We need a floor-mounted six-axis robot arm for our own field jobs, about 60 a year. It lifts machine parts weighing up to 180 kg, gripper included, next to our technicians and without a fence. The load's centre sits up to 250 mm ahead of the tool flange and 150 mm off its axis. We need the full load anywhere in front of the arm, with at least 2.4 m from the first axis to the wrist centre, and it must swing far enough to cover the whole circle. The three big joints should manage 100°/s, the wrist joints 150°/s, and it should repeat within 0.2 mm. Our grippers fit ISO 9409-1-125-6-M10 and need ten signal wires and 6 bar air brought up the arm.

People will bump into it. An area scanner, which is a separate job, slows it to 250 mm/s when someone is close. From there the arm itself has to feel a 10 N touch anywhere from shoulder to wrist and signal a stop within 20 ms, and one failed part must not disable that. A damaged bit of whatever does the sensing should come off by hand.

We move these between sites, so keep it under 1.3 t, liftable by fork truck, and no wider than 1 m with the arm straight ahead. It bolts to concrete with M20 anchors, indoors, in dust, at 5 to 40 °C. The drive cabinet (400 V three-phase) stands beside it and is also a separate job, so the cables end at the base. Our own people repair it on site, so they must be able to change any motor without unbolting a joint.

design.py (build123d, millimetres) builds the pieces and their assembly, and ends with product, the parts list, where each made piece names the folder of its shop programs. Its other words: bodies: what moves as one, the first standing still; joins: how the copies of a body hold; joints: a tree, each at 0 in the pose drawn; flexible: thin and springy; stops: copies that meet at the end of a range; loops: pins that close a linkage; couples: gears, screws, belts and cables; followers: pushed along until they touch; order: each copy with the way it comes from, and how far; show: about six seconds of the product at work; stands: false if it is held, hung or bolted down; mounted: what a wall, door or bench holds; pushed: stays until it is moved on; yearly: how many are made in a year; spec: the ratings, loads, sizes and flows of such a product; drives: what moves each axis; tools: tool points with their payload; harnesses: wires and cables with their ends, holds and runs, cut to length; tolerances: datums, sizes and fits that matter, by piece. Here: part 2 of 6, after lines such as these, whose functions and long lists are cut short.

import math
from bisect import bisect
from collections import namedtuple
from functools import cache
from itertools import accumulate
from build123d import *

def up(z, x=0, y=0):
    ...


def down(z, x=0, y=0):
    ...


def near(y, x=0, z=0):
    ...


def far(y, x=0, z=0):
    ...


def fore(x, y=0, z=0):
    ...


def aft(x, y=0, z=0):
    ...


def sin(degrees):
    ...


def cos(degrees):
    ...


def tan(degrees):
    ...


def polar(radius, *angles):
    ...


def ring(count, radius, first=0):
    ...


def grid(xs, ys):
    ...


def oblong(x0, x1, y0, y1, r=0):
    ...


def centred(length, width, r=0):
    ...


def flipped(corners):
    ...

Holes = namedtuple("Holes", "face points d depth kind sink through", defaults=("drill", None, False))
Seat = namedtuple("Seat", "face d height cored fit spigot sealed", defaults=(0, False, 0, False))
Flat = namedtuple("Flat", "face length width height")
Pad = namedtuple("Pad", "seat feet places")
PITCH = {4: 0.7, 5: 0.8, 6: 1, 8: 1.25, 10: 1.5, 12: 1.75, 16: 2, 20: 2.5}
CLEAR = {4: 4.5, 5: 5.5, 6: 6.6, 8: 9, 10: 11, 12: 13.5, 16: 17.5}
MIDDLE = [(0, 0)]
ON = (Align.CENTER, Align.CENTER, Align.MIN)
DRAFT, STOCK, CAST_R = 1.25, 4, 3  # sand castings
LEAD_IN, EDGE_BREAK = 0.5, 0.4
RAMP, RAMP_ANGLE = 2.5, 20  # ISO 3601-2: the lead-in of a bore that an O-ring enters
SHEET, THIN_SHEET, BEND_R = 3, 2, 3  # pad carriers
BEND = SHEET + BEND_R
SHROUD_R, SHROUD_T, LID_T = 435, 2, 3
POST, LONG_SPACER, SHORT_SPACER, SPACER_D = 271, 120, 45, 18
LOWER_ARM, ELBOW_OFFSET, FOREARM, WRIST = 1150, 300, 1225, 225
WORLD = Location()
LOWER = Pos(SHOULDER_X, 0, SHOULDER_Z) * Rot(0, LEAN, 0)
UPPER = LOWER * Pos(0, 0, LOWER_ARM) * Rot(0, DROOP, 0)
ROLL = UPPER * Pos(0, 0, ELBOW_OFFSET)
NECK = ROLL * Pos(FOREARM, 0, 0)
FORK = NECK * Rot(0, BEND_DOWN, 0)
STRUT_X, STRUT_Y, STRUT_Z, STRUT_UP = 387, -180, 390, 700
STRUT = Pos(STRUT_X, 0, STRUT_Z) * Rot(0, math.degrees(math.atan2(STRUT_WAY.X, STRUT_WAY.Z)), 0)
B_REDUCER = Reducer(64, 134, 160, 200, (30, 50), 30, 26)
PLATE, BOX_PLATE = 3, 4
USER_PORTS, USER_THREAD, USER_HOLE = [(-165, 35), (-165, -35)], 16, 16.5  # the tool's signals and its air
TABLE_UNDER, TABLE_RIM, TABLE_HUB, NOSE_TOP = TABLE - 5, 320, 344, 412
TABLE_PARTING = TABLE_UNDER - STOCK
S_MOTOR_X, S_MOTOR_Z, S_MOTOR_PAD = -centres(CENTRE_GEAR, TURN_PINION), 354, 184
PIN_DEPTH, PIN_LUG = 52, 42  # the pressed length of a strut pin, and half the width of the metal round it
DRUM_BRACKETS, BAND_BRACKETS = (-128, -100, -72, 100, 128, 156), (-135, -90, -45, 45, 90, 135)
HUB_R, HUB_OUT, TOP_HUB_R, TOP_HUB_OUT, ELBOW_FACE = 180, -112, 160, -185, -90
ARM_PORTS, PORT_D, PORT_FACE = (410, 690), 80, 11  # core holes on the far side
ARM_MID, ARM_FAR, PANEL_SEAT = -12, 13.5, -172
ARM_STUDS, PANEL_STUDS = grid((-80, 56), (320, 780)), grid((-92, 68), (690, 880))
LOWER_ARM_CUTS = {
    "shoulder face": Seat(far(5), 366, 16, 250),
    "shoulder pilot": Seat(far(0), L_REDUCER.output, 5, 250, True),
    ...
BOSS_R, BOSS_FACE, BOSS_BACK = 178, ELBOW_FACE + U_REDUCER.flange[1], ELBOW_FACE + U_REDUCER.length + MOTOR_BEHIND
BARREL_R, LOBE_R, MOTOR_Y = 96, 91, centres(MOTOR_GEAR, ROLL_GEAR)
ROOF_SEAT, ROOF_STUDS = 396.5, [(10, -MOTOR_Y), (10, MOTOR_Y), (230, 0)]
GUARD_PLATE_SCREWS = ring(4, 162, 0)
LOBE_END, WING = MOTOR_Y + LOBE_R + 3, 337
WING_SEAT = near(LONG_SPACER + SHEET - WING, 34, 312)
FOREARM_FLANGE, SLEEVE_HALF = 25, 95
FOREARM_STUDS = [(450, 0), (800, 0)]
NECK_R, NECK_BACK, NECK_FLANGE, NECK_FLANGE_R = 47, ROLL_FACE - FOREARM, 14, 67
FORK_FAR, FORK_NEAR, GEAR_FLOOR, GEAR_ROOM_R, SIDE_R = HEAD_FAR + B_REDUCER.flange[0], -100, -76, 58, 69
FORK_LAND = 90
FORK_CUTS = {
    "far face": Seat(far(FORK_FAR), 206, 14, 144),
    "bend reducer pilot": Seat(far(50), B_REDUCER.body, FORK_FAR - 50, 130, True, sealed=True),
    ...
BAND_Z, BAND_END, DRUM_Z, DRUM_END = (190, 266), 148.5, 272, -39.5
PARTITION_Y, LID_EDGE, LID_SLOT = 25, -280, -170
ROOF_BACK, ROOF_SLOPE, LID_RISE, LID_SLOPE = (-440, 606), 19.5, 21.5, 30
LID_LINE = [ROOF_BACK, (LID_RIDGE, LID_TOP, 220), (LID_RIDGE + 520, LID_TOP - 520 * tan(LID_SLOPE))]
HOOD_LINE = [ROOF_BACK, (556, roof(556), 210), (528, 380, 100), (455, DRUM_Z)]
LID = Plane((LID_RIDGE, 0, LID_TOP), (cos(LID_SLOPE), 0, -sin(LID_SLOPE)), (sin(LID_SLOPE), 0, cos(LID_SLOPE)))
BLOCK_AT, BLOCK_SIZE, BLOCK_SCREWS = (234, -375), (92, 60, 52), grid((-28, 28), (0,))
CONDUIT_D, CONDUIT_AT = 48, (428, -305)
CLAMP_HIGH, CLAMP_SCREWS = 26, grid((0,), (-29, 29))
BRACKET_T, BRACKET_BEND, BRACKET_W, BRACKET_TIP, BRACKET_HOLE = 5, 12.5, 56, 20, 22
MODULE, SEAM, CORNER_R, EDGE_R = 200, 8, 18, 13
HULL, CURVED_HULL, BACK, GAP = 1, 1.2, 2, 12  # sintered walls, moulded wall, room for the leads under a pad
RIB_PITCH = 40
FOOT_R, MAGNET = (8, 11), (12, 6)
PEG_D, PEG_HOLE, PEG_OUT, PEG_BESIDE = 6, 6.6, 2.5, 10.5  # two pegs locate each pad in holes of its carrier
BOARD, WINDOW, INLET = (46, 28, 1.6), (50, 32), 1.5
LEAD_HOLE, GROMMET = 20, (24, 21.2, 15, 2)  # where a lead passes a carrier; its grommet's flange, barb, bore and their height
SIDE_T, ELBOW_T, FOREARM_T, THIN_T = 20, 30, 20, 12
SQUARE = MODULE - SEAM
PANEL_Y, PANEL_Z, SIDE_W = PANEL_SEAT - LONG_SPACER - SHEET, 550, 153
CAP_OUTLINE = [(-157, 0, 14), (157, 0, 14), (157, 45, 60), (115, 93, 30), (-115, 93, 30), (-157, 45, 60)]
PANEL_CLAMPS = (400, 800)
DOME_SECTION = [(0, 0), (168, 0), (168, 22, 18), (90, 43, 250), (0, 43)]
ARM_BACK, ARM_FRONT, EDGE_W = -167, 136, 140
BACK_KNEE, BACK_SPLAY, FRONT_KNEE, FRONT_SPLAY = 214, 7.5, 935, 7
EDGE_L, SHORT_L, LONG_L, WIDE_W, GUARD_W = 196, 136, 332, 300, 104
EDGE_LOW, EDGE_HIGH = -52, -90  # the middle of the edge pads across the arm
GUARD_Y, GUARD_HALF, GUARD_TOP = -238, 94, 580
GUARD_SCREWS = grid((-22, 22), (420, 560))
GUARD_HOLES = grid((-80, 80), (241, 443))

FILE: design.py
NOSE_OUTLINE = [(-18, -116, 45), (70, -106, 80), (122, -20, 140), (125, 154, 14), (-62, 100, 40), (-101, 52, 20)]
NOSE_INSIDE = [(-8, -93, 24), (58, -85, 58), (101, -14, 118), (104, 200), (-140, 200), (-140, 40), (-72, 40)]
NOSE_T, NOSE_SKIRT = 22, 80

ROOF, REAR = ROOF_SEAT + SHORT_SPACER + SHEET, -335
# The motors of axes 3 and 6 are drawn out through hatches under the pads
SIDE_WINDOW, HATCH_LAP, SIDE_HATCH_THREADS = (96, -96, 126), 18, Holes(far(WING), flipped(grid((-25, 25), (-106,)) + grid((-60, 60), (136,))), 4, SHEET, "tap", through=True)
REAR_WINDOW, REAR_HATCH_THREADS = 75, Holes(up(ROOF - SHEET), grid((-312, -284), (-58, 58)), 4, SHEET, "tap", through=True)  # half its width
REAR_OUTLINE = [(-352, 384, 18), (-352, 272, 30), (-188, 48, 14), (-155, 96, 20), (-155, 384, 18)]
LOWER_OUTLINE = [(-145, 184, 18), (-145, 93, 20), (-180, 42, 14), (0, 14, 900), (170, 42, 14), (131, 94, 20), (131, 184, 18)]
MOTOR_OUTLINE = [(4, 4, 18), (246, 4, 18), (246, 246, 220), (4, 246, 18)]
# The elbow cladding curves in toward the forearm on this arc
CURVE_CENTRE, CURVE_R, CURVE_TURN, CURVE_CHORD = (-46, 110), 500, 34.5, 434.5
FRONT_OUTLINE = oblong(-175, 195, -96, 96, CORNER_R)
CHIN_OUTLINE = [(-88, 184, 18), (-88, 98, 20), (-58, 44, 14), (4, 128, 60), (160, 128, 50), (192, 184, 14)]
BROW_OUTLINE = [(0, 0, 16), (0, -375, 16), (204, -332, 400), (320, -154, 40), (320, 0, 16)]
# Height over the pad's back, inset, share of the length and of the width
BROW_LEVELS = [(-58, 9, 1, 1), (-54, 3, 1, 1), (-46, 0, 0.99, 1), (-20, 0, 0.94, 1), (5, 0, 0.85, 0.985), (21, 2, 0.75, 0.95), (28, 7, 0.68, 0.92), (30, 13, 0.63, 0.89)]
BROW_WALL = [(1, -1), (1, -0.5), (1, 0), (1, 0.3), (1, 0.6), (0.8, 0.8), (0.5, 1), (0, 1)]  # at each level the hollow lies so many walls inward and down
BROW_INSIDE = [(-20, 20), (-20, -349), (158, -296, 200), (220, -146, 40), (220, 20)]
RIM_CENTRE, RIM_R, RIM_FROM, RIM_TO, RIM_TAIL, RIM_W = (6, -14), 226, 152, 334, 240, 260
UNDER_OUTLINE = [(118, -130, 18), (118, 130, 18), (-118, 130, 18), (-140, -55, 20), (-185, -78, 18), (-185, -130, 18)]
BUMPERS = [(215, 100), (275, 152)]
GUARD_POSTS = [(RIM_CENTRE[0] + x, RIM_CENTRE[1] + z) for x, z in polar(196, 270, 315)]  # they prop the far wing

FOREARM_ROWS = (473, 673, 873)
FOREARM_LEGS, CORNER_LEGS = (135, 71), (145, 61)
COLLAR_X = 1026
COLLAR_SECTION = [(60, 0), (104, 0), (104, -41), (127, -41, 9), (127, 16, 25), (60, 57, 8)]
SLIP_SCREWS, SLIP_LEAD, SLIP_TURN = ring(4, 92), (18, 86), -30
# Along the last axis; half height; half width; fullness
SHELL_ROWS = [(-142, 18, 52, 2.5), (-135, 47, 96, 2.6), (-120, 78, 126, 2.8), (-90, 111, 150, 3), (-45, 136, 160, 3.2), (0, 142, 162, 3.2), (50, 135, 160, 3.2),
              (90, 122, 157, 3.1), (120, 116, 153, 3), (165, 122, 146, 2.8), (188, 115, 134, 2.6), (202, 98, 112, 2.3)]
SHELL_INSIDE = [(-121, 16, 60, 2.5), (-112, 50, 100, 2.8), (-90, 82, 126, 3), (-45, 114, 139, 3.2), (0, 121, 141, 3.2), (50, 114, 139, 3.2), (90, 102, 136, 3.1),
                (120, 97, 133, 3), (165, 101, 126, 2.8), (184, 96, 112, 2.5), (196, 91, 95, 2.1), (206, 90, 91, 2)]
NECK_SLOT, BEND_RANGE = 57, 130
CLAD_BEND = 110  # the controller's limit with the skin on, just short of where a shell meets the collar


# Cable ties: the copy that takes them, its frame, the face with x along the bundle, and the bundle's diameter
MOUNT_HIGH, FEED_D, BRANCH_D = 4, 4.1, 17
TIE_MOUNTS = {"nose": Pos(250, -116, TABLE_PARTING) * Rot(90 - DRAFT, 0, 0) * Pos(0, 54), "eye": Pos(STRUT_X - PIN_LUG, -144, TABLE_PARTING) * Rot(0, 0, -90) * Rot(90 - DRAFT, 0, 0) * Pos(0, 94),
              "cover": FORK * near(FORK_NEAR - PLATE, 22).location, "barrel": ROLL * Rot(45, 0, 0) * Pos(250, 0, BARREL_R), "neck": NECK * near(1 - NECK_R, -139).location,
              "motor pad": Pos(S_MOTOR_X - S_MOTOR_PAD / 2, -55, TABLE_PARTING) * Rot(0, 0, -90) * Rot(90 - DRAFT, 0, 0) * Pos(0, 44)}  # holds the second motor's cables above the first axis's stop
TIES = {
    **{name: (f"Tie mount-{k}", at, up(MOUNT_HIGH), {"barrel": 8, "motor pad": BRANCH_D}.get(name, FEED_D)) for k, (name, at) in enumerate(TIE_MOUNTS.items(), 1)},
    **{f"bracket {k}": (f"Shroud bracket-{k}", Pos(0, 0, TABLE_UNDER - BRACKET_T) * Rot(0, 0, DRUM_BRACKETS[k - 7]), Plane((300, 0, BRACKET_T), (0, 1, 0)), BRANCH_D) for k in (7, 11, 12)},
    **{f"sleeve {k}": ("Forearm carrier-1", ROLL, up(SLEEVE_HALF, x, -32), FEED_D) for k, x in enumerate(FOREARM_ROWS, 1)},
    "web": ("Strut guard-1", STRUT, Plane((0, GUARD_Y, -27), (0, 0, 1), (0, -1, 0)), FEED_D), "guard": ("Strut guard-1", STRUT, far(GUARD_Y + SHEET, 0, 528), FEED_D),
    "panel tie": ("Panel carrier-1", LOWER, Plane((-56, PANEL_Y + SHEET, 410), (0, 0, 1), (0, 1, 0)), FEED_D),
    "near roof": ("Elbow carrier-1", UPPER, Plane((-22, -MOTOR_Y, ROOF - SHEET), (0, 1, 0), (0, 0, -1)), 25),
    "far roof": ("Elbow carrier-1", UPPER, Plane((-22, MOTOR_Y, ROOF - SHEET), (0, 1, 0), (0, 0, -1)), 17),
}
GROMMETS = [("Strut guard-1", STRUT, near(GUARD_Y)), ("Strut guard-1", STRUT, fore(GUARD_HALF, -182, 545)), ("Panel carrier-1", LOWER, near(PANEL_Y, -92, 285)),
            ("Elbow carrier-1", UPPER, near(-WING, -68, 105)), ("Elbow carrier-1", UPPER, up(ROOF, -309, 100))]


def feet(*points):
    """Feet under a flat back: where each magnet meets the carrier, and the foot's height."""
    return [(Pos(x, y, -GAP), GAP + 1) for x, y in points]


def mirrored(pad, places):
    def image(at):
        plane = Plane(at)
        return Location(Plane(*((v.X, -v.Y, v.Z) for v in (plane.origin, plane.x_dir, plane.z_dir))))

    return Pad(image(pad.seat), [(image(at), high) for at, high in pad.feet], places)


def on(frame, plane, points=MIDDLE, lift=0, turn=0):
    return [frame * plane.location * Pos(x, y, lift) * Rot(0, 0, turn) for x, y in points]


def arm_edge(x, z, side, splay=0):
    """The back (side -1) or front flange of the arm's carrier, x up along the arm."""
    return Plane((x, 0, z), (sin(splay), 0, cos(splay)), (side * cos(splay), 0, -side * sin(splay)))


def cheek(side):
    """The chord of the elbow cladding's curve, on the near (side -1) or far side."""
    x, y = CURVE_CENTRE[0] + CURVE_CHORD * sin(CURVE_TURN), CURVE_CHORD * cos(CURVE_TURN) - CURVE_CENTRE[1]
    return Plane((x, side * y, 0), (cos(CURVE_TURN), -side * sin(CURVE_TURN), 0), (sin(CURVE_TURN), side * cos(CURVE_TURN), 0))


def on_curve(turn, height):
    return Pos(0, height, -CURVE_CHORD) * Rot(0, turn, 0) * Pos(0, 0, CURVE_R - ELBOW_T - 2)


def on_rim(angle, along=0):
    middle = Pos(RIM_CENTRE[0], BOSS_BACK + 6 + RIM_W / 2, RIM_CENTRE[1])
    return UPPER * middle * Rot(0, 90 - angle, 0) * Pos(-along, 0, RIM_R + GAP)


def corner_feet(long_xs, long_leg, short_x, short_leg):
    """The feet of the two legs are staggered, so that a slide passes between them."""
    return feet(*grid(long_xs, (-long_leg,))) + [(far(-GAP, x, -short_leg).location, GAP + 1) for x in (-short_x, short_x)]


BACK_EDGE, FRONT_EDGE = arm_edge(ARM_BACK, 0, -1), arm_edge(ARM_FRONT, 0, 1)
BACK_TAB, FRONT_TAB = arm_edge(ARM_BACK, BACK_KNEE, -1, BACK_SPLAY), arm_edge(ARM_FRONT, FRONT_KNEE, 1, FRONT_SPLAY)
NEAR_WING, FAR_WING = on(UPPER, near(-WING - GAP)), on(UPPER, far(WING + GAP))
SQUARE_AT = (-50, 289)
PADS = {
    "Side pad": Pad(WORLD, feet(*grid((-68, 68), (-48, 48))),
                    on(LOWER, near(PANEL_Y - GAP, ARM_MID, PANEL_Z), grid((-(SIDE_W + SEAM) / 2, (SIDE_W + SEAM) / 2), (-MODULE, 0, MODULE)), turn=90)),
    "Cap pad": Pad(Pos(0, 46), feet((-112, 30), (112, 30), (-62, 70), (62, 70)),
                   [LOWER * near(PANEL_Y - GAP, ARM_MID, PANEL_Z).location * Rot(0, 0, a) * Pos(0, 1.5 * MODULE + SEAM / 2) for a in (180, 0)]),
    "Dome pad": Pad(Rot(0, 0, 45) * Pos(88, 0) * Rot(0, 0, 90), feet(*polar(36, 45), *polar(144, 30, 60)),
                    [LOWER * near(TOP_HUB_OUT - GAP, 0, LOWER_ARM).location * Rot(0, 0, a) for a in (270, 0, 90, 180)]),
    "Edge pad": Pad(WORLD, feet((-58, -38), (-58, 38), (58, -38), (58, 38)),
                    on(LOWER, BACK_TAB, [(-104, EDGE_LOW)], GAP) + on(LOWER, BACK_EDGE, grid((459, 663), (EDGE_LOW,)), GAP) + on(LOWER, FRONT_EDGE, grid((462, 666), (-EDGE_LOW,)), GAP)),
    "Short edge pad": Pad(WORLD, feet((-46, -38), (-46, 38), (46, -38), (46, 38)),
                          on(LOWER, BACK_EDGE, [(286, EDGE_LOW)], GAP) + on(LOWER, FRONT_EDGE, [(848, -EDGE_HIGH)], GAP) + on(LOWER, FRONT_TAB, [(76, -EDGE_HIGH)], GAP)),
    "Long edge pad": Pad(WORLD, feet(*grid((-135, 135), (-38, 38))), on(LOWER, BACK_EDGE, [(936, EDGE_HIGH)], GAP)),
    "Wide pad": Pad(Rot(0, 0, 90), feet(*grid((-55, 55), (-115, 115))),
                    on(LOWER, far(ARM_FAR + SHEET, ARM_MID - 3), grid((0,), (-570, -774)), GAP, 90) + on(UPPER, aft(REAR, z=378), grid((-154, 154), (0,)), GAP, 90)),
    "Guard pad": Pad(WORLD, feet(*grid((-66, 66), (-30, 30))),
                     on(STRUT, arm_edge(-GUARD_HALF, 0, -1), grid((162, 366), (-182,)), GAP) + on(STRUT, arm_edge(GUARD_HALF, 0, 1), grid((478, 274), (182,)), GAP)),
    "Nose pad": Pad(Pos(30, 35) * Rot(0, 0, 90), feet((20, -58), (-42, 62), (74, 30)), on(STRUT, near(GUARD_Y - GAP))),
    "Square pad": Pad(WORLD, feet(*grid((-66, 66), (-66, 66))),
                      [NEAR_WING[0] * Pos(*SQUARE_AT), FAR_WING[0] * Pos(SQUARE_AT[0], -SQUARE_AT[1])] + on(UPPER, up(ROOF + GAP), grid((-250, -50), (-100, 100)))),
    "Corner pad": Pad(Pos(0, -70), corner_feet((-120, -40, 40, 120), 115, 150, 42), on(UPPER, up(ROOF + GAP), [(-150, -WING - GAP)], turn=180) + on(UPPER, up(ROOF + GAP), [(-150, WING + GAP)])),
    "Right rear pad": Pad(Pos(-240, 290), feet((-310, 350), (-190, 350), (-190, 125)), NEAR_WING),
    "Right lower pad": Pad(Pos(-5, 105), feet(*grid((-122, 109), (62, 155))), NEAR_WING),
    "Front pad": Pad(on_curve(0, 0), [(Pos(x, y, -GAP), high) for (x, high), y in grid(((-125, 38), (0, 49), (135, 38)), (-62, 62))],
                     on(UPPER, cheek(-1), [(0, SQUARE_AT[1])]) + on(UPPER, cheek(1), [(0, -SQUARE_AT[1])])),
    "Right chin pad": Pad(on_curve(6, 156), [(Pos(-45, 154, -GAP), 52), (Pos(120, 154, -GAP), 38), (Pos(146, 171, -GAP), 34)], on(UPPER, cheek(-1))),
    "Right brow pad": Pad(Pos(85, -140) * Rot(0, 0, 90), feet((28, -40), (28, -155), (28, -270), (105, -245), (150, -170), (165, -60)), on(UPPER, up(ROOF + GAP, 56, -SEAM / 2))),
    "Motor pad": Pad(Rot(0, 0, 45) * Pos(140, 0) * Rot(0, 0, 90), [(Pos(40, 40, THIN_SHEET - GAP), GAP + 1 - THIN_SHEET), *feet((195, 36), (36, 195))],
                     [FAR_WING[0] * Pos(RIM_CENTRE[0], -14) * Rot(0, 0, a) for a in (0, 90)]),
    "Rim pad": Pad(Pos(0, 0, -2.5), [(Pos(0, y, -RIM_R - GAP) * Rot(0, a, 0) * Pos(0, 0, RIM_R), GAP + 1) for a, y in grid((-34, 0, 34), (-112, 112))], [on_rim(197), on_rim(288)]),
    "Under pad": Pad(WORLD, feet(*grid((-60, 60), (-112, 112))), [on_rim(RIM_TO, RIM_TAIL / 2)]),
    "Forearm pad": Pad(Pos(0, -68), corner_feet((-45, 45), 118, 20, 52),
                       [ROLL * Rot(a, 0, 0) * Pos(x, -SLEEVE_HALF - GAP, SLEEVE_HALF + GAP) * Rot(90, 0, 0) for a in (0, 90, 180, 270) for x in FOREARM_ROWS]),
    "Collar pad": Pad(Rot(0, 0, 45) * Pos(80, 0) * Rot(0, 0, 90), feet(*polar(73, 13, 77)), [ROLL * fore(COLLAR_X).location * Rot(0, 0, a) for a in (0, 90, 180, 270)]),
    "Wrist shell": Pad(near(-121, 100, 28).location,
                       [*((Pos(x, -76, SIDE_R), high) for x, high in ((8, 55), (36, 52), (64, 47), (92, 38))), (Pos(0, 70, B_REDUCER.flange_d / 2), 24), *((Pos(174, y, FORK_LAND), 13) for y in (-14, 14))], [FORK]),
}
PADS["Left rear pad"] = mirrored(PADS["Right rear pad"], FAR_WING)
PADS["Left lower pad"] = mirrored(PADS["Right lower pad"], FAR_WING)
PADS["Left chin pad"] = mirrored(PADS["Right chin pad"], on(UPPER, cheek(1)))
PADS["Left brow pad"] = mirrored(PADS["Right brow pad"], on(UPPER, up(ROOF + GAP, 56, SEAM / 2)))
PADS["Inner wrist shell"] = mirrored(PADS["Wrist shell"], [FORK * Rot(180, 0, 0)])


def peg(kind, foot, toward, side=1):
    """A peg that grows out of a foot's flank, on the side of another foot."""
    (at, high), (other, _) = PADS[kind].feet[foot], PADS[kind].feet[toward]
    return at * Pos((at.inverse() * other).position.normalized() * side * PEG_BESIDE), high


PEGGED = {"Corner pad": ((0, 3), (3, 0)), "Forearm pad": ((0, 1, -1), (1, 0, -1)), "Rim pad": ((2, 3), (3, 2)), "Dome pad": ((1, 2), (2, 1)),
          "Motor pad": ((1, 2), (2, 1)), "Wide pad": ((0, 1), (1, 0)), "Wrist shell": ((0, 3), (5, 6)), "Inner wrist shell": ((0, 3), (5, 6))}
PEGS = {kind: [peg(kind, *pair) for pair in PEGGED.get(kind, ((0, -1), (-1, 0)))] for kind in PADS}
PEGS["Collar pad"] = feet(*polar(98, 26, 64))  # their shoulders prop the pad's rim
LOWER_ARM_CUTS["peg holes"] = Holes(near(TOP_HUB_OUT), [tuple((LOWER.inverse() * at * spot).position)[::2] for at in PADS["Dome pad"].places for spot, _ in PEGS["Dome pad"]], PEG_HOLE, 4)
for k, (spot, _) in enumerate(PEGS["Wrist shell"], 1):
    FORK_CUTS[f"upper peg hole {k}"] = Holes(up(spot.position.Z, spot.position.X, spot.position.Y), MIDDLE, PEG_HOLE, 4)
    FORK_CUTS[f"lower peg hole {k}"] = Holes(down(-spot.position.Z, spot.position.X, spot.position.Y), MIDDLE, PEG_HOLE, 4)

# ---------------------------------------------------------------- sketches and features


def trace(corners, inset=0, closed=True):
    """Lines and arcs through corners (x, y, radius), moved to their left by inset."""
    points, edges, ends = [Vector(c[0], c[1]) for c in corners], [], []
    for k, (point, corner) in enumerate(zip(points, corners)):
        before, after = point - points[k - 1], points[(k + 1) % len(points)] - point
        if not closed:
            before, after = after if k == 0 else before, before if k == len(points) - 1 else after
        before, after = before.normalized(), after.normalized()
        turn = math.atan2(before.cross(after).Z, before.dot(after))
        point = point + Vector(-before.Y - after.Y, before.X + after.X) * inset / (1 + before.dot(after))
        radius = max(corner[2] - math.copysign(1, turn) * inset, 0.5) if len(corner) > 2 and corner[2] else 0
        reach = radius * math.tan(abs(turn) / 2)
        ends.append((point - before * reach, point + after * reach, before))
    for k, (start, end, way) in enumerate(ends):
        if (end - start).length > 1e-6:
            edges.append(Edge.make_tangent_arc(start, way, end))
        following = ends[(k + 1) % len(ends)][0]
        if (closed or k < len(ends) - 1) and (following - end).length > 1e-6:
            edges.append(Edge.make_line(end, following))
    return edges


def outline(corners, inset=0):
    """A sketch of a polygon with rounded corners, drawn in by inset."""
    area = sum(a[0] * b[1] - a[1] * b[0] for a, b in zip(corners, [*corners[1:], corners[0]]))
    return Face(Wire(trace(corners if area > 0 else corners[::-1], inset)))


def strip(corners, thick):
    """A sketch of a bent strip that lies to the right of the line through corners."""
    one, other = trace(corners, 0, False), trace(corners, -thick, False)
    return Face(Wire([*one, Edge.make_line(one[-1] @ 1, other[-1] @ 1), *other[::-1], Edge.make_line(other[0] @ 0, one[0] @ 0)]))


def prism(plane, sketch, height, mode=Mode.ADD):
    extrude(plane * sketch, abs(height), plane.z_dir * math.copysign(1, height), mode=mode)


def spun(corners, plane=Plane.XY, mode=Mode.ADD, inset=0):
    """Revolves a section (radius, height) about the plane's normal."""
    revolve(plane * (Plane.XZ * outline(corners, inset)), Axis(plane.origin, plane.z_dir), mode=mode)


def discs(plane, d, z0, z1, points=MIDDLE, mode=Mode.ADD):
    with Locations(*on(WORLD, plane, points, min(z0, z1))):
        Cylinder(d / 2, abs(z1 - z0), align=ON, mode=mode)


def bores(plane, d, z0, z1, points=MIDDLE):
    discs(plane, d, z0, z1, points, Mode.SUBTRACT)


def drafted(plane, corners, height, edge=0, draft=DRAFT, inset=0):
    """A block that stands on the plane, with draft, and with its top edge rounded."""
    with BuildPart() as block:
        loft([outline(corners, inset), Pos(0, 0, height) * outline(corners, inset + height * tan(draft))], ruled=True)
        if edge:
            fillet(block.faces().sort_by(Axis.Z)[-1].edges(), edge)
    return plane * block.part


def boss(plane, d, height, edge=0, draft=DRAFT):
    with BuildPart() as cone:
        spun([(0, 0), (d / 2, 0), (d / 2 - height * tan(draft), height, edge), (0, height)], plane)
    return cone.part


def waste(cut):
    """What a face, a seat with its lead-ins, or each hole of a pattern takes away."""
    with BuildPart() as chips:
        if isinstance(cut, Flat):
            prism(Plane.XY, outline(centred(cut.length, cut.width, 10)), cut.height)
        elif isinstance(cut, Seat):
            r, inner, top = cut.d / 2, cut.spigot / 2, cut.height
            long, wide = (RAMP, RAMP * tan(RAMP_ANGLE)) if cut.sealed else (LEAD_IN, LEAD_IN)
            mouth = [(r, top - long), (r + wide, top)] if cut.fit else [(r, top)]
            nose = [(inner - LEAD_IN, top), (inner, top - LEAD_IN)] if inner else [(0, top)]
            spun([(inner, 0), (r, 0), *mouth, *nose])
        else:
            discs(Plane.XY, cut.d, -cut.depth, 0)
            if cut.kind == "tap":
                discs(Plane.XY, cut.d - PITCH[cut.d], -cut.depth - 2 * PITCH[cut.d], 0)
            if cut.kind == "ream":
                discs(Plane.XY, cut.d - 0.2, -cut.depth - 1, 0)
            if cut.sink:
                discs(Plane.XY, cut.sink[0], -cut.sink[1], 1)
    return [at * chips.solid() for at in on(WORLD, cut.face, cut.points if isinstance(cut, Holes) else MIDDLE)]


def machine(cuts):
    """Faces and seats in turn, then all holes."""
    holes = []
    for cut in cuts.values():
        if isinstance(cut, Holes):
            holes += waste(cut)
        else:
            add(waste(cut), mode=Mode.SUBTRACT)
    if holes:
        add(holes, mode=Mode.SUBTRACT)


def section(x, y0, y1, z0, z1, n, mid, slope):
    """The outline across X at x. n: 2 an ellipse, 6 nearly square. Both halves lean in from mid by slope, the draft."""
    y, half, edges = (y0 + y1) / 2, (y1 - y0) / 2, []
    for high in (z1 - mid, z0 - mid):
        lean = min(slope * abs(high), 0.6 * half)
        turns = [k * math.pi / 400 for k in range(401)]
        rise = [abs(math.sin(t)) ** (2 / n) if 0 < k < 400 else 0 for k, t in enumerate(turns)]
        fine = [Vector(x, y + (half - lean * r) * math.copysign(abs(math.cos(t)) ** (2 / n), math.cos(t)), mid + high * r) for t, r in zip(turns, rise)]
        run = [0, *accumulate((b - a).length for a, b in zip(fine, fine[1:]))]
        spots = [(bisect(run, s := run[-1] * k / 12) - 1, s) for k in range(1, 12)]
        points = [fine[0], *(fine[i] + (fine[i + 1] - fine[i]) * ((s - run[i]) / (run[i + 1] - run[i])) for i, s in spots), fine[-1]]
        ways = [Vector(0, -lean, way * high).normalized() * min(run[-1] / 12, abs(high)) for way in (1, -1)]
        edges.append(Edge.make_spline(points, ways, parameters=list(range(13)), scale=False))
    return Wire(edges)


def even(rows, count=22):
    """Rows at even steps, on curves that pass through the given ones and never overshoot them."""
    steps = [math.hypot(b[0] - a[0], max(abs(v - u) for u, v in zip(a[1:5], b[1:5]))) for a, b in zip(rows, rows[1:])]
    rates = [[(v - u) / h for u, v in zip(a, b)] for a, b, h in zip(rows, rows[1:], steps)]
    slopes = [rates[0], *([2 * p * q / (p + q) if p * q > 0 else 0 for p, q in zip(a, b)] for a, b in zip(rates, rates[1:])), rates[-1]]
    out = []
    for i in range(count):
        s, k = i * sum(steps) / (count - 1), 0
        while k < len(steps) - 1 and s > steps[k]:
            s, k = s - steps[k], k + 1
        t, h = s / steps[k], steps[k]
        out.append([(1 + 2 * t) * (1 - t) ** 2 * a + t * (1 - t) ** 2 * h * p + t * t * (3 - 2 * t) * b + t * t * (t - 1) * h * q
                    for a, b, p, q in zip(rows[k], rows[k + 1], slopes[k], slopes[k + 1])])
    return out


def body(rows, at, wall=0, mid=None, draft=0):
    """A smooth solid along X through rows (x, y0, y1, z0, z1, n), drawn in by wall, widest at mid."""
    rows, wires = even(rows), []
    for k, row in enumerate(rows):
        a, b = rows[max(k - 1, 0)], rows[min(k + 1, len(rows) - 1)]
        sides = [row[i] + wall * min(math.hypot(1, (b[i] - a[i]) / (b[0] - a[0])), 4) * (1 if i % 2 else -1) for i in range(1, 5)]
        wires.append(at * section(row[0], *sides, row[5], (row[3] + row[4]) / 2 if mid is None else mid, tan(draft)))
    return Solid.make_loft(wires)


def panel(plane, corners, thick=SHEET):
    """A flat of a sheet-metal piece; the metal lies under the plane."""
    prism(plane, outline(corners), -thick)


def fold(plane, a, b, angle=90, thick=SHEET, radius=BEND_R):
    """A bend that starts at the edge from a to b of a panel on its left, and goes down (up, if the angle is negative)."""
    corners = [plane.from_local_coords((*p, z)) for p, z in ((a, 0), (b, 0), (b, -thick), (a, -thick))]
    centre = plane.from_local_coords((*a, -thick - radius if angle > 0 else radius))
    revolve(Face(Wire.make_polygon(corners)), Axis(centre, (corners[1] - corners[0]) * angle), abs(angle))


def deburred(blank, thick):
    """Where a hand meets a sheet's outline, it is brushed round on both sides before the coat."""
    with BuildPart() as sheet:
        add(blank)
        skins = sheet.faces().filter_by(lambda face: face.area > thick * face.outer_wire().length / 2)
        rims = [edge for face in skins for edge in face.outer_wire().edges()]
        fillet([edge for edge in rims if rims.count(edge) == 1], EDGE_BREAK)
    return sheet.part


def setback(angle):
    return (BEND if angle > 0 else BEND_R) * tan(abs(angle) / 2)


def other_hand(piece):
    with BuildPart() as image:
        add(piece)
        mirror(about=Plane.XZ, mode=Mode.REPLACE)
    return image.part


# ---------------------------------------------------------------- pads


def add_feet(name):
    for at, high in PADS[name].feet:
        spun([(0, 0), (FOOT_R[0], 0), (FOOT_R[1], high), (0, high)], Plane(at))
    for at, high in PEGS[name]:
        r = PEG_D / 2
        stem = [(r, 0), (r + 1.5, 0), (r + 1.5, high - 0.2)] if name == "Collar pad" else [(r + 0.4, high - 0.2)]
        spun([(0, -PEG_OUT), (r - LEAD_IN, -PEG_OUT), (r, LEAD_IN - PEG_OUT), *stem, (0, high - 0.2)], Plane(at))


def cut_window(pad, depth):
    """The window that the electronics plug, and the magnets' pockets."""
    prism(Plane(pad.seat).offset(-1), outline(centred(*WINDOW, 4)), depth + 1, Mode.SUBTRACT)
    for at, _ in pad.feet:
        bores(Plane(at), MAGNET[0] + 0.2, 0, MAGNET[1])


def sintered(name, hull, room, plinth=0):
    """An airtight hull on magnet feet; a plinth makes a flat seat on a curved back."""
    pad = PADS[name]
    with BuildPart() as piece:
        add(hull)
        add_feet(name)
        if plinth:
            prism(Plane(pad.seat), outline(centred(*WINDOW, 4), -3), plinth)
        add(room, mode=Mode.SUBTRACT)
        cut_window(pad, max(plinth, 6))
    return piece.part


def flat_pad(name, corners, thick):
    edge = min(EDGE_R, thick / 2)
    room = drafted(up(HULL), corners, thick - 2 * HULL, edge - HULL, 0, HULL)
    return sintered(name, drafted(Plane.XY, corners, thick, edge, 0), room)


def make_cap_pad():
    return flat_pad("Cap pad", CAP_OUTLINE, SIDE_T)


def make_long_edge_pad():
    return flat_pad("Long edge pad", centred(LONG_L, EDGE_W, CORNER_R), THIN_T)


def make_under_pad():
    return flat_pad("Under pad", UNDER_OUTLINE, THIN_T)


def make_motor_pad():
    return flat_pad("Motor pad", MOTOR_OUTLINE, ELBOW_T)


@cache
def make_right_rear_pad():
    return flat_pad("Right rear pad", REAR_OUTLINE, ELBOW_T)


@cache
def make_right_lower_pad():
    return flat_pad("Right lower pad", LOWER_OUTLINE, ELBOW_T)


def arched(corners, inset):
    """A cushion on the curve of the elbow cladding."""
    with BuildPart() as cushion:
        prism(up(-30), outline(corners, inset), 120)
        discs(near(0, 0, -CURVE_CHORD), 2 * (CURVE_R - inset), -300, 300, mode=Mode.INTERSECT)
        fillet(cushion.faces().sort_by(Axis.Z)[-1].edges(), EDGE_R - 1 - inset)
        bores(near(0, 0, -CURVE_CHORD), 2 * (CURVE_R - ELBOW_T + inset), -300, 300)
    return cushion.part


def make_front_pad():
    return sintered("Front pad", arched(FRONT_OUTLINE, 0), arched(FRONT_OUTLINE, CURVED_HULL), 6)


@cache
def make_right_chin_pad():
    return sintered("Right chin pad", arched(CHIN_OUTLINE, 0), arched(CHIN_OUTLINE, CURVED_HULL), 6)

def brow(inset):
    with BuildPart() as cushion:
        levels = []
        for (z, edge, long, wide), (inward, lower) in zip(BROW_LEVELS, BROW_WALL):
            corners = [(x * long, y * wide, r * long**2 if r > 100 else r) for x, y, r in BROW_OUTLINE]
            levels.append(Pos(0, 0, z - inset * lower) * outline(corners, edge + inset * inward))
        loft(levels)
        add(drafted(up(-90), [(*c[:2], c[2] if c[2:] else 20) for c in BROW_INSIDE], 90 + inset, 16 + inset, 0, -inset), mode=Mode.SUBTRACT)
    return cushion.part


@cache
def make_right_brow_pad():
    return sintered("Right brow pad", brow(0), brow(CURVED_HULL))


def quadrant(corners, inset, edge):
    """A quarter of a ring cushion, with half a seam taken off each side."""
    with BuildPart() as cushion:
        spun([(c[0] - inset, *c[1:]) if c[0] == 0 else c for c in corners], inset=inset)
        side = SEAM / 2 + inset
        prism(up(-100), outline(oblong(side, 300, side, 300)), 200, Mode.INTERSECT)
        if edge:
            cut = [e for e in cushion.edges() if min(e.center().X, e.center().Y) < side + 1e-3 < max(e.center().X, e.center().Y)]
            fillet([e for e in cut if edge(e.center())], 7 - inset)
    return cushion.part


def make_dome_pad():
    def crown(point):
        return point.Z > 3

    return sintered("Dome pad", quadrant(DOME_SECTION, 0, crown), quadrant(DOME_SECTION, HULL, crown))


def make_collar_pad():
    def crown(point):
        return point.Z > 3 and math.hypot(point.X, point.Y) > 63 or math.hypot(point.X, point.Y) > 108

    return sintered("Collar pad", quadrant(COLLAR_SECTION, 0, crown), quadrant(COLLAR_SECTION, HULL, crown))


def make_rim_pad():
    def cushion(inset):
        with BuildPart() as bow:
            across = Plane.YZ * outline([(-RIM_W / 2, 0), (RIM_W / 2, 0), (RIM_W / 2, THIN_T, 6), (-RIM_W / 2, THIN_T, 6)], inset)
            axis, half = Axis((0, 0, -RIM_R - GAP), (0, 1, 0)), 44.5 - math.degrees(inset / RIM_R)
            revolve(across.rotate(axis, -half), axis, 2 * half)
        return bow.part

    return sintered("Rim pad", cushion(0), cushion(CURVED_HULL), 6)


def make_nose_pad():
    def cushion(inset):
        with BuildPart() as cup:
            add(drafted(up(inset - NOSE_SKIRT), NOSE_OUTLINE, NOSE_SKIRT + NOSE_T - 2 * inset, EDGE_R - inset, 0, inset))
            prism(up(inset), outline(NOSE_INSIDE, -inset), -2 * NOSE_SKIRT, Mode.SUBTRACT)
        return cup.part

    return sintered("Nose pad", cushion(0), cushion(HULL))


@cache
def make_wrist_shell():
    def cushion(inset):
        outside, inside = ([(x + side * inset * (x < -100) / 2, -high, high, -wide, wide, n) for x, high, wide, n in rows] for side, rows in ((1, SHELL_ROWS), (-1, SHELL_INSIDE)))
        neck = Plane((0, 0, 0), (0, 1, 0), (-cos(BEND_RANGE), 0, sin(BEND_RANGE)))
        with BuildPart() as half:
            add(body(outside, Plane.XZ, inset))
            prism(up(SEAM / 2 + inset), outline(oblong(-200, SHELL_ROWS[-1][0] - 0.5 - 2 * inset, -200, 200)), 200, Mode.INTERSECT)
            add(body(inside, Plane.XZ, -inset), mode=Mode.SUBTRACT)
            # The neck swings through this slot
            prism(neck.offset(-200), outline(oblong(-NECK_SLOT, NECK_SLOT, -NECK_R - 5, 300, 45), -inset), 500, Mode.SUBTRACT)
            # Finger notches at the poles
            bores(near(0, 0, -14), 2 * (26 + inset), -200, 200)
        return half.part

    return sintered("Wrist shell", cushion(0), cushion(CURVED_HULL), 19)


def make_left_rear_pad():
    return other_hand(make_right_rear_pad())


def make_left_lower_pad():
    return other_hand(make_right_lower_pad())


def make_left_chin_pad():
    return other_hand(make_right_chin_pad())


def make_left_brow_pad():
    return other_hand(make_right_brow_pad())


def make_inner_wrist_shell():
    return other_hand(make_wrist_shell())


# Pads that repeat are moulded in TPU: a ribbed hull, and a back that is welded to its rim.
MOULDED = {
    "Side pad": (centred(SQUARE, SIDE_W, CORNER_R), SIDE_T),
    "Square pad": (centred(SQUARE, SQUARE, CORNER_R), ELBOW_T),
    "Edge pad": (centred(EDGE_L, EDGE_W, CORNER_R), THIN_T),
    "Short edge pad": (centred(SHORT_L, EDGE_W, CORNER_R), THIN_T),
    "Wide pad": (centred(EDGE_L, WIDE_W, CORNER_R), THIN_T),
    "Guard pad": (centred(EDGE_L, GUARD_W, CORNER_R), THIN_T),
}
ANGLED = {"Forearm pad": (SQUARE, FOREARM_LEGS, FOREARM_T), "Corner pad": (SQUARE + MODULE, CORNER_LEGS, ELBOW_T)}
MOULD_DRAFT, CROOK_R = 1.5, 22


def hull_forms(name):
    """The outside of a flat moulded hull, and the ribbed room under it."""
    corners, thick = MOULDED[name]
    edge = min(EDGE_R, thick / 2)
    with BuildPart() as room:
        add(drafted(up(BACK), corners, thick - 2 * BACK, edge - BACK, MOULD_DRAFT, BACK))
        for x in (x for x in range(-60, 61, RIB_PITCH) if abs(x) < corners[1][0] - CORNER_R):
            prism(near(200, x), outline([(-0.5, 7), (0.5, 7), (0.8, thick), (-0.8, thick)]), 400, Mode.SUBTRACT)
    return drafted(up(BACK), corners, thick - BACK, edge, MOULD_DRAFT), room.part


def crook(lift):
    """All that lies within an angled pad, up to lift over its back."""
    with BuildPart() as inside:
        prism(fore(-300), outline([(-300, -300), (0, -300), (0, 0, CROOK_R), (-300, 0)], -lift), 600)
    return inside.part


def angled(name, inset=0):
    """A cushion that turns a corner, filled in behind."""
    length, (long_leg, short_leg), thick = ANGLED[name]
    across = [(-long_leg, -short_leg, EDGE_R), (thick, -short_leg, EDGE_R), (thick, thick, CROOK_R + thick), (-long_leg, thick, EDGE_R)]
    with BuildPart() as cushion:
        prism(fore(-length), outline(across, inset), 2 * length)
        for side in (-1, 1):
            split(bisect_by=Plane((side * (length / 2 - inset - 1), 0, 0), z_dir=(side, 0.015, 0.015)), keep=Keep.BOTTOM)
        ends = cushion.faces().sort_by(Axis.X)
        fillet(ends[0].edges() + ends[-1].edges(), EDGE_R - 1 - inset)
    return cushion.part


def angled_forms(name):
    length, _, thick = ANGLED[name]
    slant = Plane((0, 0, 0), (1, 0, 0), (0, -1, 1))
    with BuildPart() as slats:
        for x in range(40 - length // 2, length // 2 - 30, RIB_PITCH - 3):
            prism(slant.offset(-200), outline([(x - 0.3, -100), (x + 0.3, -100), (x + 1.6, thick), (x - 1.6, thick)]), 400)
        add(crook(7), mode=Mode.SUBTRACT)
    return angled(name) - crook(BACK), angled(name, BACK) - slats.part


def moulded_hull(outside, room):
    with BuildPart() as hull:
        add(outside)
        add(room, mode=Mode.SUBTRACT)
    return hull.part


def foot_cores(name):
    """The hollows of a moulded back's feet."""
    return [boss(Plane(at).offset(MAGNET[1] + BACK), 15.5, GAP - MAGNET[1] + 0.5, draft=-12) for at, _ in PADS[name].feet]


def moulded_back(name):
    with BuildPart() as back:
        if name in MOULDED:
            prism(Plane.XY, outline(MOULDED[name][0]), BACK)
        else:
            add(angled(name) & crook(BACK))
            add(crook(0), mode=Mode.SUBTRACT)
        add_feet(name)
        add(foot_cores(name), mode=Mode.SUBTRACT)
        cut_window(PADS[name], BACK)
    return back.part


def make_side_pad():
    return moulded_hull(*hull_forms("Side pad"))


def make_square_pad():
    return moulded_hull(*hull_forms("Square pad"))


def make_edge_pad():
    return moulded_hull(*hull_forms("Edge pad"))


def make_short_edge_pad():
    return moulded_hull(*hull_forms("Short edge pad"))


def make_wide_pad():
    return moulded_hull(*hull_forms("Wide pad"))


def make_guard_pad():
    return moulded_hull(*hull_forms("Guard pad"))


def make_forearm_pad():
    return moulded_hull(*angled_forms("Forearm pad"))


def make_corner_pad():
    return moulded_hull(*angled_forms("Corner pad"))


def make_side_pad_back():
    return moulded_back("Side pad")


def make_square_pad_back():
    return moulded_back("Square pad")


def make_edge_pad_back():
    return moulded_back("Edge pad")


def make_short_edge_pad_back():
    return moulded_back("Short edge pad")


def make_wide_pad_back():
    return moulded_back("Wide pad")


def make_guard_pad_back():
    return moulded_back("Guard pad")


def make_forearm_pad_back():
    return moulded_back("Forearm pad")


def make_corner_pad_back():
    return moulded_back("Corner pad")


BOARD_Z, TRAY_FLOOR, TRAY_WALL, PLUG_X = -1.5, -7, 1.5, 23
SHUT_OFF = 4  # the draft of the walls, along which the mould's halves meet in the plugs' mouths


def tray_room():
    with BuildPart() as room:
        add(drafted(down(3), centred(BOARD[0] + 0.6, BOARD[1] + 0.6, 2.3), 3 - BOARD_Z, draft=MOULD_DRAFT))
        add(drafted(down(BOARD_Z), centred(BOARD[0] - 2, BOARD[1] - 2, 2), BOARD_Z - TRAY_FLOOR, TRAY_WALL / 2, SHUT_OFF))
    return room.part


def make_sensor_tray():
    """Holds the board, and is bonded into the hull's window with it"""
    with BuildPart() as tray:
        prism(Plane.XY, outline(centred(*WINDOW, 4), 0.15), 3)
        chamfer(tray.edges().group_by(Axis.Z)[-1], LEAD_IN)
        prism(Plane.XY, outline(centred(*WINDOW, 4), -2), -1.2)
        add(drafted(down(-1.2), centred(BOARD[0] + 2.6, BOARD[1] + 2.6, 3.5), TRAY_WALL - TRAY_FLOOR - 1.2, 1.5 * TRAY_WALL, SHUT_OFF))
        add(tray_room(), mode=Mode.SUBTRACT)
        for side in (-1, 1):  # a mouth for each plug
            add(drafted(up(-10, side * 24), centred(16, 14, 1), 8.8, draft=3), mode=Mode.SUBTRACT)
    return tray.part


def make_sensor_board():
    """Two pressure channels, the pump and the status light"""
    with BuildPart() as board:
        prism(Plane.XY, outline(centred(*BOARD[:2], 2)), BOARD[2])
        bores(Plane.XY, INLET, 0, BOARD[2])
    return board.part


# ---------------------------------------------------------------- carriers and guards


def lead_ways(copy):
    """Slots for cable ties, and holes for grommets."""
    for owner, _, plane, _ in TIES.values():
        for side in (-1, 1) if owner == copy else ():
            prism(plane, Pos(0, 6 * side) * outline(centred(8, 5, 2.5)), -BRACKET_T, Mode.SUBTRACT)
    for owner, _, plane in GROMMETS:
        if owner == copy:
            bores(plane, LEAD_HOLE, -SHEET, 0)


def peg_planes(copy, frame):
    return [Plane(frame.inverse() * at * spot) for hull, kind, at in SKIN if hull in CLAD[copy] for spot, _ in PEGS[kind]]


def peg_holes(copy, frame):
    with Locations(*(plane.offset(-SHEET - 1).location for plane in peg_planes(copy, frame))):
        Cylinder(PEG_HOLE / 2, SHEET + 2, align=ON, mode=Mode.SUBTRACT)


def make_panel_carrier():
    """Stands off the lower arm, over the strut and the conduit."""
    face, half = near(PANEL_Y, ARM_MID, PANEL_Z), 146
    edge = half - BEND
    with BuildPart() as carrier:
        panel(face, [(-edge, -345), (-95, -385, 20), (95, -385, 20), (edge, -345), (edge, 345), (95, 385, 20), (-95, 385, 20), (-edge, 345)])
        for side, flange in ((1, fore), (-1, aft)):
            fold(face, (side * edge, -side * 280), (side * edge, side * 280))
            panel(flange(ARM_MID + side * half, PANEL_Y, PANEL_Z), [(side * BEND, -280), (side * 20, -280, 5), (side * 20, 280, 5), (side * BEND, 280)])
        bores(near(PANEL_Y), CLEAR[8], -SHEET, 0, PANEL_STUDS)
        for z in PANEL_CLAMPS:
            bores(near(PANEL_Y, 0, z), CLEAR[6], -SHEET, 0, [(y, x) for x, y in CLAMP_SCREWS])
        lead_ways("Panel carrier-1")
        peg_holes("Panel carrier-1", LOWER)
    return carrier.part


def make_arm_carrier():
    """Wraps the far side, the back and the front of the lower arm"""
    web, top = far(ARM_FAR + SHEET), ARM_FAR + SHEET - BEND
    low, high, z0, z1 = EDGE_LOW - 62, EDGE_HIGH - 62, 295, 865
    back, front = setback(-BACK_SPLAY), setback(-FRONT_SPLAY)
    with BuildPart() as carrier:
        panel(web, oblong(ARM_BACK + BEND, ARM_FRONT - BEND, -z1, -z0))
        fold(web, (ARM_BACK + BEND, -z0), (ARM_BACK + BEND, -z1))
        fold(web, (ARM_FRONT - BEND, -z1), (ARM_FRONT - BEND, -z0))
        panel(BACK_EDGE, [(BACK_KNEE + back, low), (700, low), (770, high), (1095, high, 10), (1095, -42, 10), (900, -42), (z1, -20), (z1, top), (z0, top), (z0, 2), (BACK_KNEE + back, 2)])
        fold(BACK_EDGE, (BACK_KNEE + back, 2), (BACK_KNEE + back, low), -BACK_SPLAY)
        panel(BACK_TAB, [(-back, low), (-back, 2), (-174, 2, 8), (-174, low, 8)])
        panel(FRONT_EDGE, flipped([(z0, top), (z0, -20), (365, low), (700, low), (770, high), (FRONT_KNEE - front, high), (FRONT_KNEE - front, -42), (900, -42), (z1, -20), (z1, top)]))
        fold(FRONT_EDGE, (FRONT_KNEE - front, 42), (FRONT_KNEE - front, -high), -FRONT_SPLAY)
        panel(FRONT_TAB, [(front, 42), (134, 42, 8), (134, -high, 8), (front, -high)])
        bores(web, CLEAR[6], -SHEET, 0, flipped(ARM_STUDS))
        bores(web, 124, -SHEET, 0, [(ARM_MID, -z) for z in ARM_PORTS])
        peg_holes("Arm carrier-1", LOWER)
    return carrier.part


def make_strut_guard():
    web, edge, depth = near(GUARD_Y), GUARD_HALF - BEND, 104
    with BuildPart() as guard:
        panel(web, [(0, -80, 15), (52, -74, 40), (edge, -10, 60), (edge, GUARD_TOP), (-edge, GUARD_TOP, 20), (-edge, 68), (-68, 56)])
        fold(web, (edge, 172), (edge, GUARD_TOP))
        panel(fore(GUARD_HALF, GUARD_Y), [(BEND, 172), (depth, 172, 8), (depth, GUARD_TOP, 8), (BEND, GUARD_TOP)])
        fold(web, (-edge, 465), (-edge, 68))
        panel(aft(-GUARD_HALF, GUARD_Y), [(-BEND, 68), (-depth, 68, 8), (-depth, 465, 8), (-BEND, 465)])
        bores(web, CLEAR[6], -SHEET, 0, GUARD_SCREWS)
        bores(web, CLEAR[4], -SHEET, 0, GUARD_HOLES)
        lead_ways("Strut guard-1")
        peg_holes("Strut guard-1", STRUT)
    return guard.part


ELBOW_PORTS = [(285, 264), (245, 264)]  # the tool's signals and air, on the rear flap
ELBOW_CLAMP = Pos(-70, SHEET - WING, 270) * Rot(0, -14, 0) * Location(Plane((0, 0, 0), (0, 0, 1), (0, 1, 0)))


def make_elbow_carrier():
    """A saddle over the elbow: roof, rear flap, two wings and their cheeks"""
    edge, top = WING - BEND, ROOF - BEND
    chord = cheek(1).offset(-GAP)
    start = (chord.origin.Y - WING) / sin(CURVE_TURN)
    knee, start = chord.origin.X + start * cos(CURVE_TURN) - setback(CURVE_TURN), start + setback(CURVE_TURN)
    upper = [(REAR + 5, 275, 20), (REAR + 5, top), (knee - 12, top), (knee - 12, 382), (knee, 382), (knee, 200), (knee - 12, 200), (knee - 12, 178), (120, 178, 10)]
    lower = {-1: [(120, 46, 10), (0, 32, 300), (-175, 52, 20)], 1: [(120, 36), (232, 16, 20), (215, -130, 120), (90, -226, 150), (-90, -226, 150), (-216, -110, 120), (-216, 70, 20)]}
    tab = [(start, 200), (-70, 200), (-70, 146, 8), (162, 146, 8), (162, 382, 8), (start, 382)]
    with BuildPart() as carrier:
        front = [(REAR + BEND, edge - 30), (REAR + 5, edge - 30), (REAR + 5, edge), (knee - 12, edge), (knee - 12, edge - 10), (180, 262, 40), (255, 130, 30)]
        panel(up(ROOF), front + flipped(front)[::-1])
        fold(up(ROOF), (REAR + BEND, edge - 30), (REAR + BEND, REAR_WINDOW))
        panel(aft(REAR), [(30 - edge, top), (30 - edge, 290, 10), (-REAR_WINDOW, 290, 10), (-REAR_WINDOW, top)])
        fold(up(ROOF), (REAR + BEND, -REAR_WINDOW), (REAR + BEND, 30 - edge))
        panel(aft(REAR), [(REAR_WINDOW, top), (REAR_WINDOW, 290, 10), (226, 290, 6), (226, 248, 10), (edge - 30, 248, 10), (edge - 30, top)])
        bores(aft(REAR), USER_HOLE, -SHEET, 0, ELBOW_PORTS)
        fold(up(ROOF), (REAR + 5, -edge), (knee - 12, -edge))
        panel(near(-WING), upper + lower[-1])
        fold(near(-WING), (knee, 200), (knee, 382), CURVE_TURN)
        panel(cheek(-1).offset(-GAP), tab)
        fold(up(ROOF), (knee - 12, edge), (REAR + 5, edge))
        panel(far(WING), flipped(upper + lower[1]))
        fold(far(WING), (knee, -382), (knee, -200), CURVE_TURN)
        panel(chord, flipped(tab))
        bores(up(ROOF), CLEAR[8], -SHEET, 0, ROOF_STUDS)
        lead_ways("Elbow carrier-1")
        peg_holes("Elbow carrier-1", UPPER)
        bores(Plane(ELBOW_CLAMP), CLEAR[6], -SHEET, 0, CLAMP_SCREWS)
        bores(WING_SEAT.offset(LONG_SPACER), CLEAR[8], 0, SHEET)
        bores(near(WING), CLEAR[8], 0, SHEET, GUARD_POSTS)
        prism(near(WING), outline(oblong(-SIDE_WINDOW[0], *SIDE_WINDOW, 10)), SHEET, Mode.SUBTRACT)
        bores(up(ROOF), CLEAR[4], -SHEET, 0, REAR_HATCH_THREADS.points)
        machine({"hatch threads": SIDE_HATCH_THREADS})
    return carrier.part


def make_rear_hatch():
    """Hangs under the roof, flush with the rear flap"""
    half, top = REAR_WINDOW - 1, REAR_HATCH_THREADS.face
    with BuildPart() as hatch:
        panel(top, [(REAR + BEND, -half), (REAR + 63, -half, 8), (REAR + 63, half, 8), (REAR + BEND, half)])
        fold(top, (REAR + BEND, half), (REAR + BEND, -half))
        panel(aft(REAR), [(-half, ROOF - SHEET - BEND), (-half, 290, 10), (half, 290, 10), (half, ROOF - SHEET - BEND)])
        bores(aft(REAR), PEG_HOLE, -SHEET, 0, [(-peg.origin.Y, peg.origin.Z) for peg in peg_planes("Elbow carrier-1", UPPER) if peg.z_dir.X < -0.9])
        machine({"threads": REAR_HATCH_THREADS})
    return hatch.part


def make_side_hatch():
    """Lies on the far wing, over its window"""
    half, low, high = SIDE_WINDOW
    return cover(flipped(oblong(-half, half, low - HATCH_LAP, high + HATCH_LAP, 10)), 4, SIDE_HATCH_THREADS.points, THIN_SHEET)


def rim_line():
    """Round the elbow motor, and straight on up to the chin."""
    third = (RIM_TO - RIM_FROM) / 3
    (x0, z0), (x1, z1) = polar(RIM_R, RIM_FROM, RIM_TO)
    bends = [(x, z, RIM_R) for x, z in polar(RIM_R / cos(third / 2), *(RIM_FROM + third * (k + 0.5) for k in range(3)))]
    return [(x0, z0), *bends, (x1 - RIM_TAIL * sin(RIM_TO), z1 + RIM_TAIL * cos(RIM_TO))]


def raw_motor_guard():
    with BuildPart() as plate:
        panel(near(BOSS_BACK, *RIM_CENTRE), [*rim_line()[:-1], (338, 150, 10), (300, 198, 10), (-130, 205, 20)])
        bores(near(BOSS_BACK), 270, -SHEET, 0)
        bores(near(BOSS_BACK), CLEAR[6], -SHEET, 0, GUARD_PLATE_SCREWS)
        bores(near(BOSS_BACK), CLEAR[8], -SHEET, 0, GUARD_POSTS)
    return plate.part


def make_motor_guard():
    return deburred(raw_motor_guard(), SHEET)


def raw_motor_guard_rim():
    with BuildPart() as rim:
        prism(near(BOSS_BACK + SHEET, *RIM_CENTRE), strip(rim_line()[::-1], SHEET), -RIM_W - 6)
        peg_holes("Motor guard rim-1", UPPER)
    return rim.part


def make_motor_guard_rim():
    return deburred(raw_motor_guard_rim(), SHEET)


def make_forearm_carrier():
    """One of the two channels that square off the forearm"""
    half = SLEEVE_HALF
    with BuildPart() as channel:
        prism(fore(385), strip([(-half, 1), (-half, half, 7.5), (half, half, 7.5), (half, 1)], THIN_SHEET), 542)
        bores(up(half), CLEAR[6], -THIN_SHEET, 0, FOREARM_STUDS)
        lead_ways("Forearm carrier-1")
        peg_holes("Forearm carrier-1", ROLL)
    return channel.part


def washer(outer, inner, thick, screw, points):
    with BuildPart() as plate:
        with BuildSketch():
            Circle(outer / 2)
            if inner:
                Circle(inner / 2, mode=Mode.SUBTRACT)
            with Locations(*points):
                Circle(CLEAR[screw] / 2, mode=Mode.SUBTRACT)
        extrude(amount=thick)
    return plate.part


def make_collar_carrier():
    with BuildPart() as carrier:
        add(washer(198, 2 * NECK_FLANGE_R + 2, THIN_SHEET, 5, SLIP_SCREWS))
        bores(Plane.XY, 14, 0, THIN_SHEET, [SLIP_LEAD])
        seats = [tuple(plane.origin)[:2] for plane in peg_planes("Collar carrier-1", ROLL * fore(0).location)]
        discs(Plane.XY, 11, 0, THIN_SHEET, seats)
        bores(Plane.XY, PEG_HOLE, 0, THIN_SHEET, seats)
    return carrier.part


# ---------------------------------------------------------------- shroud


def shroud_wall(plan, side_view):
    """Rolled sheet: the line in plan, trimmed to the side view, and thickened inward."""
    with BuildPart() as trim:
        prism(near(500), outline(side_view), 1000)
    skins = [face for edge in plan for face in (Face.extrude(edge, (0, 0, 1000)) & trim.part).faces()]
    with BuildPart() as wall:
        add(Solid.thicken(Shell(skins), SHROUD_T))
    return wall.part


def plan_arc(start, end):
    return Edge.make_three_point_arc(*polar(SHROUD_R, start, (start + end) / 2, end))


SHROUD_SEAM = 180 - math.degrees(math.asin(PARTITION_Y / SHROUD_R))


def make_near_drum():
    return shroud_wall([plan_arc(SHROUD_SEAM + 0.1, 360 + DRUM_END)], [*LID_LINE, (LID_LINE[-1][0], DRUM_Z), (ROOF_BACK[0], DRUM_Z)])


def make_far_drum():
    """Runs on straight past the shoulder motor"""
    return shroud_wall([Edge.make_line((600, SHROUD_R), (0, SHROUD_R)), plan_arc(90, SHROUD_SEAM)], [*HOOD_LINE, (ROOF_BACK[0], DRUM_Z)])


def shroud_top(side_view, plan, thick):
    """Rolled sheet: the line in the side view, trimmed to the plan, and thickened downward."""
    lines = [near(-500) * edge for edge in trace(side_view, -thick / 2, False)]
    middle = Shell([face for edge in lines for piece in [Face.extrude(edge, (0, 1000, 0)) & plan] if piece for face in piece.faces()])
    skin = Shell(Solid.thicken(middle, thick / 2).faces().filter_by(lambda face: face.distance_to(middle) > thick / 4))
    with BuildPart() as top:
        add(Solid.thicken(skin, -thick))
    return top.part


LID_R = SHROUD_R - SHROUD_T - 0.1


def raw_shroud_lid():
    with BuildPart() as plan:
        Cylinder(LID_R, 1000, align=ON)
        prism(Plane.XY, outline([(-500, PARTITION_Y - 0.5), (-500, -500), (500, -500), (500, LID_EDGE), (LID_SLOT, LID_EDGE), (LID_SLOT, PARTITION_Y - 0.5)]), 1000, Mode.INTERSECT)
    with BuildPart() as lid:
        add(shroud_top(LID_LINE, plan.part, LID_T))
        x, y = CONDUIT_AT
        prism(LID.offset(1), outline(oblong(x - 36, x + 36, y - 26, y + 80, 24)), -5, Mode.SUBTRACT)
        bores(LID, CLEAR[4], -4, 1, [(BLOCK_AT[0] + x, BLOCK_AT[1] + y) for x, y in BLOCK_SCREWS])
    return lid.part


def make_shroud_lid():
    return deburred(raw_shroud_lid(), LID_T)


def raw_shroud_hood():
    with BuildPart() as plan:
        Cylinder(LID_R, 1000, align=ON)
        prism(Plane.XY, outline(oblong(0, 600, 0, LID_R)), 1000)
        split(bisect_by=far(PARTITION_Y))
    return shroud_top(HOOD_LINE, plan.part, SHROUD_T)


def make_shroud_hood():
    return deburred(raw_shroud_hood(), SHROUD_T)
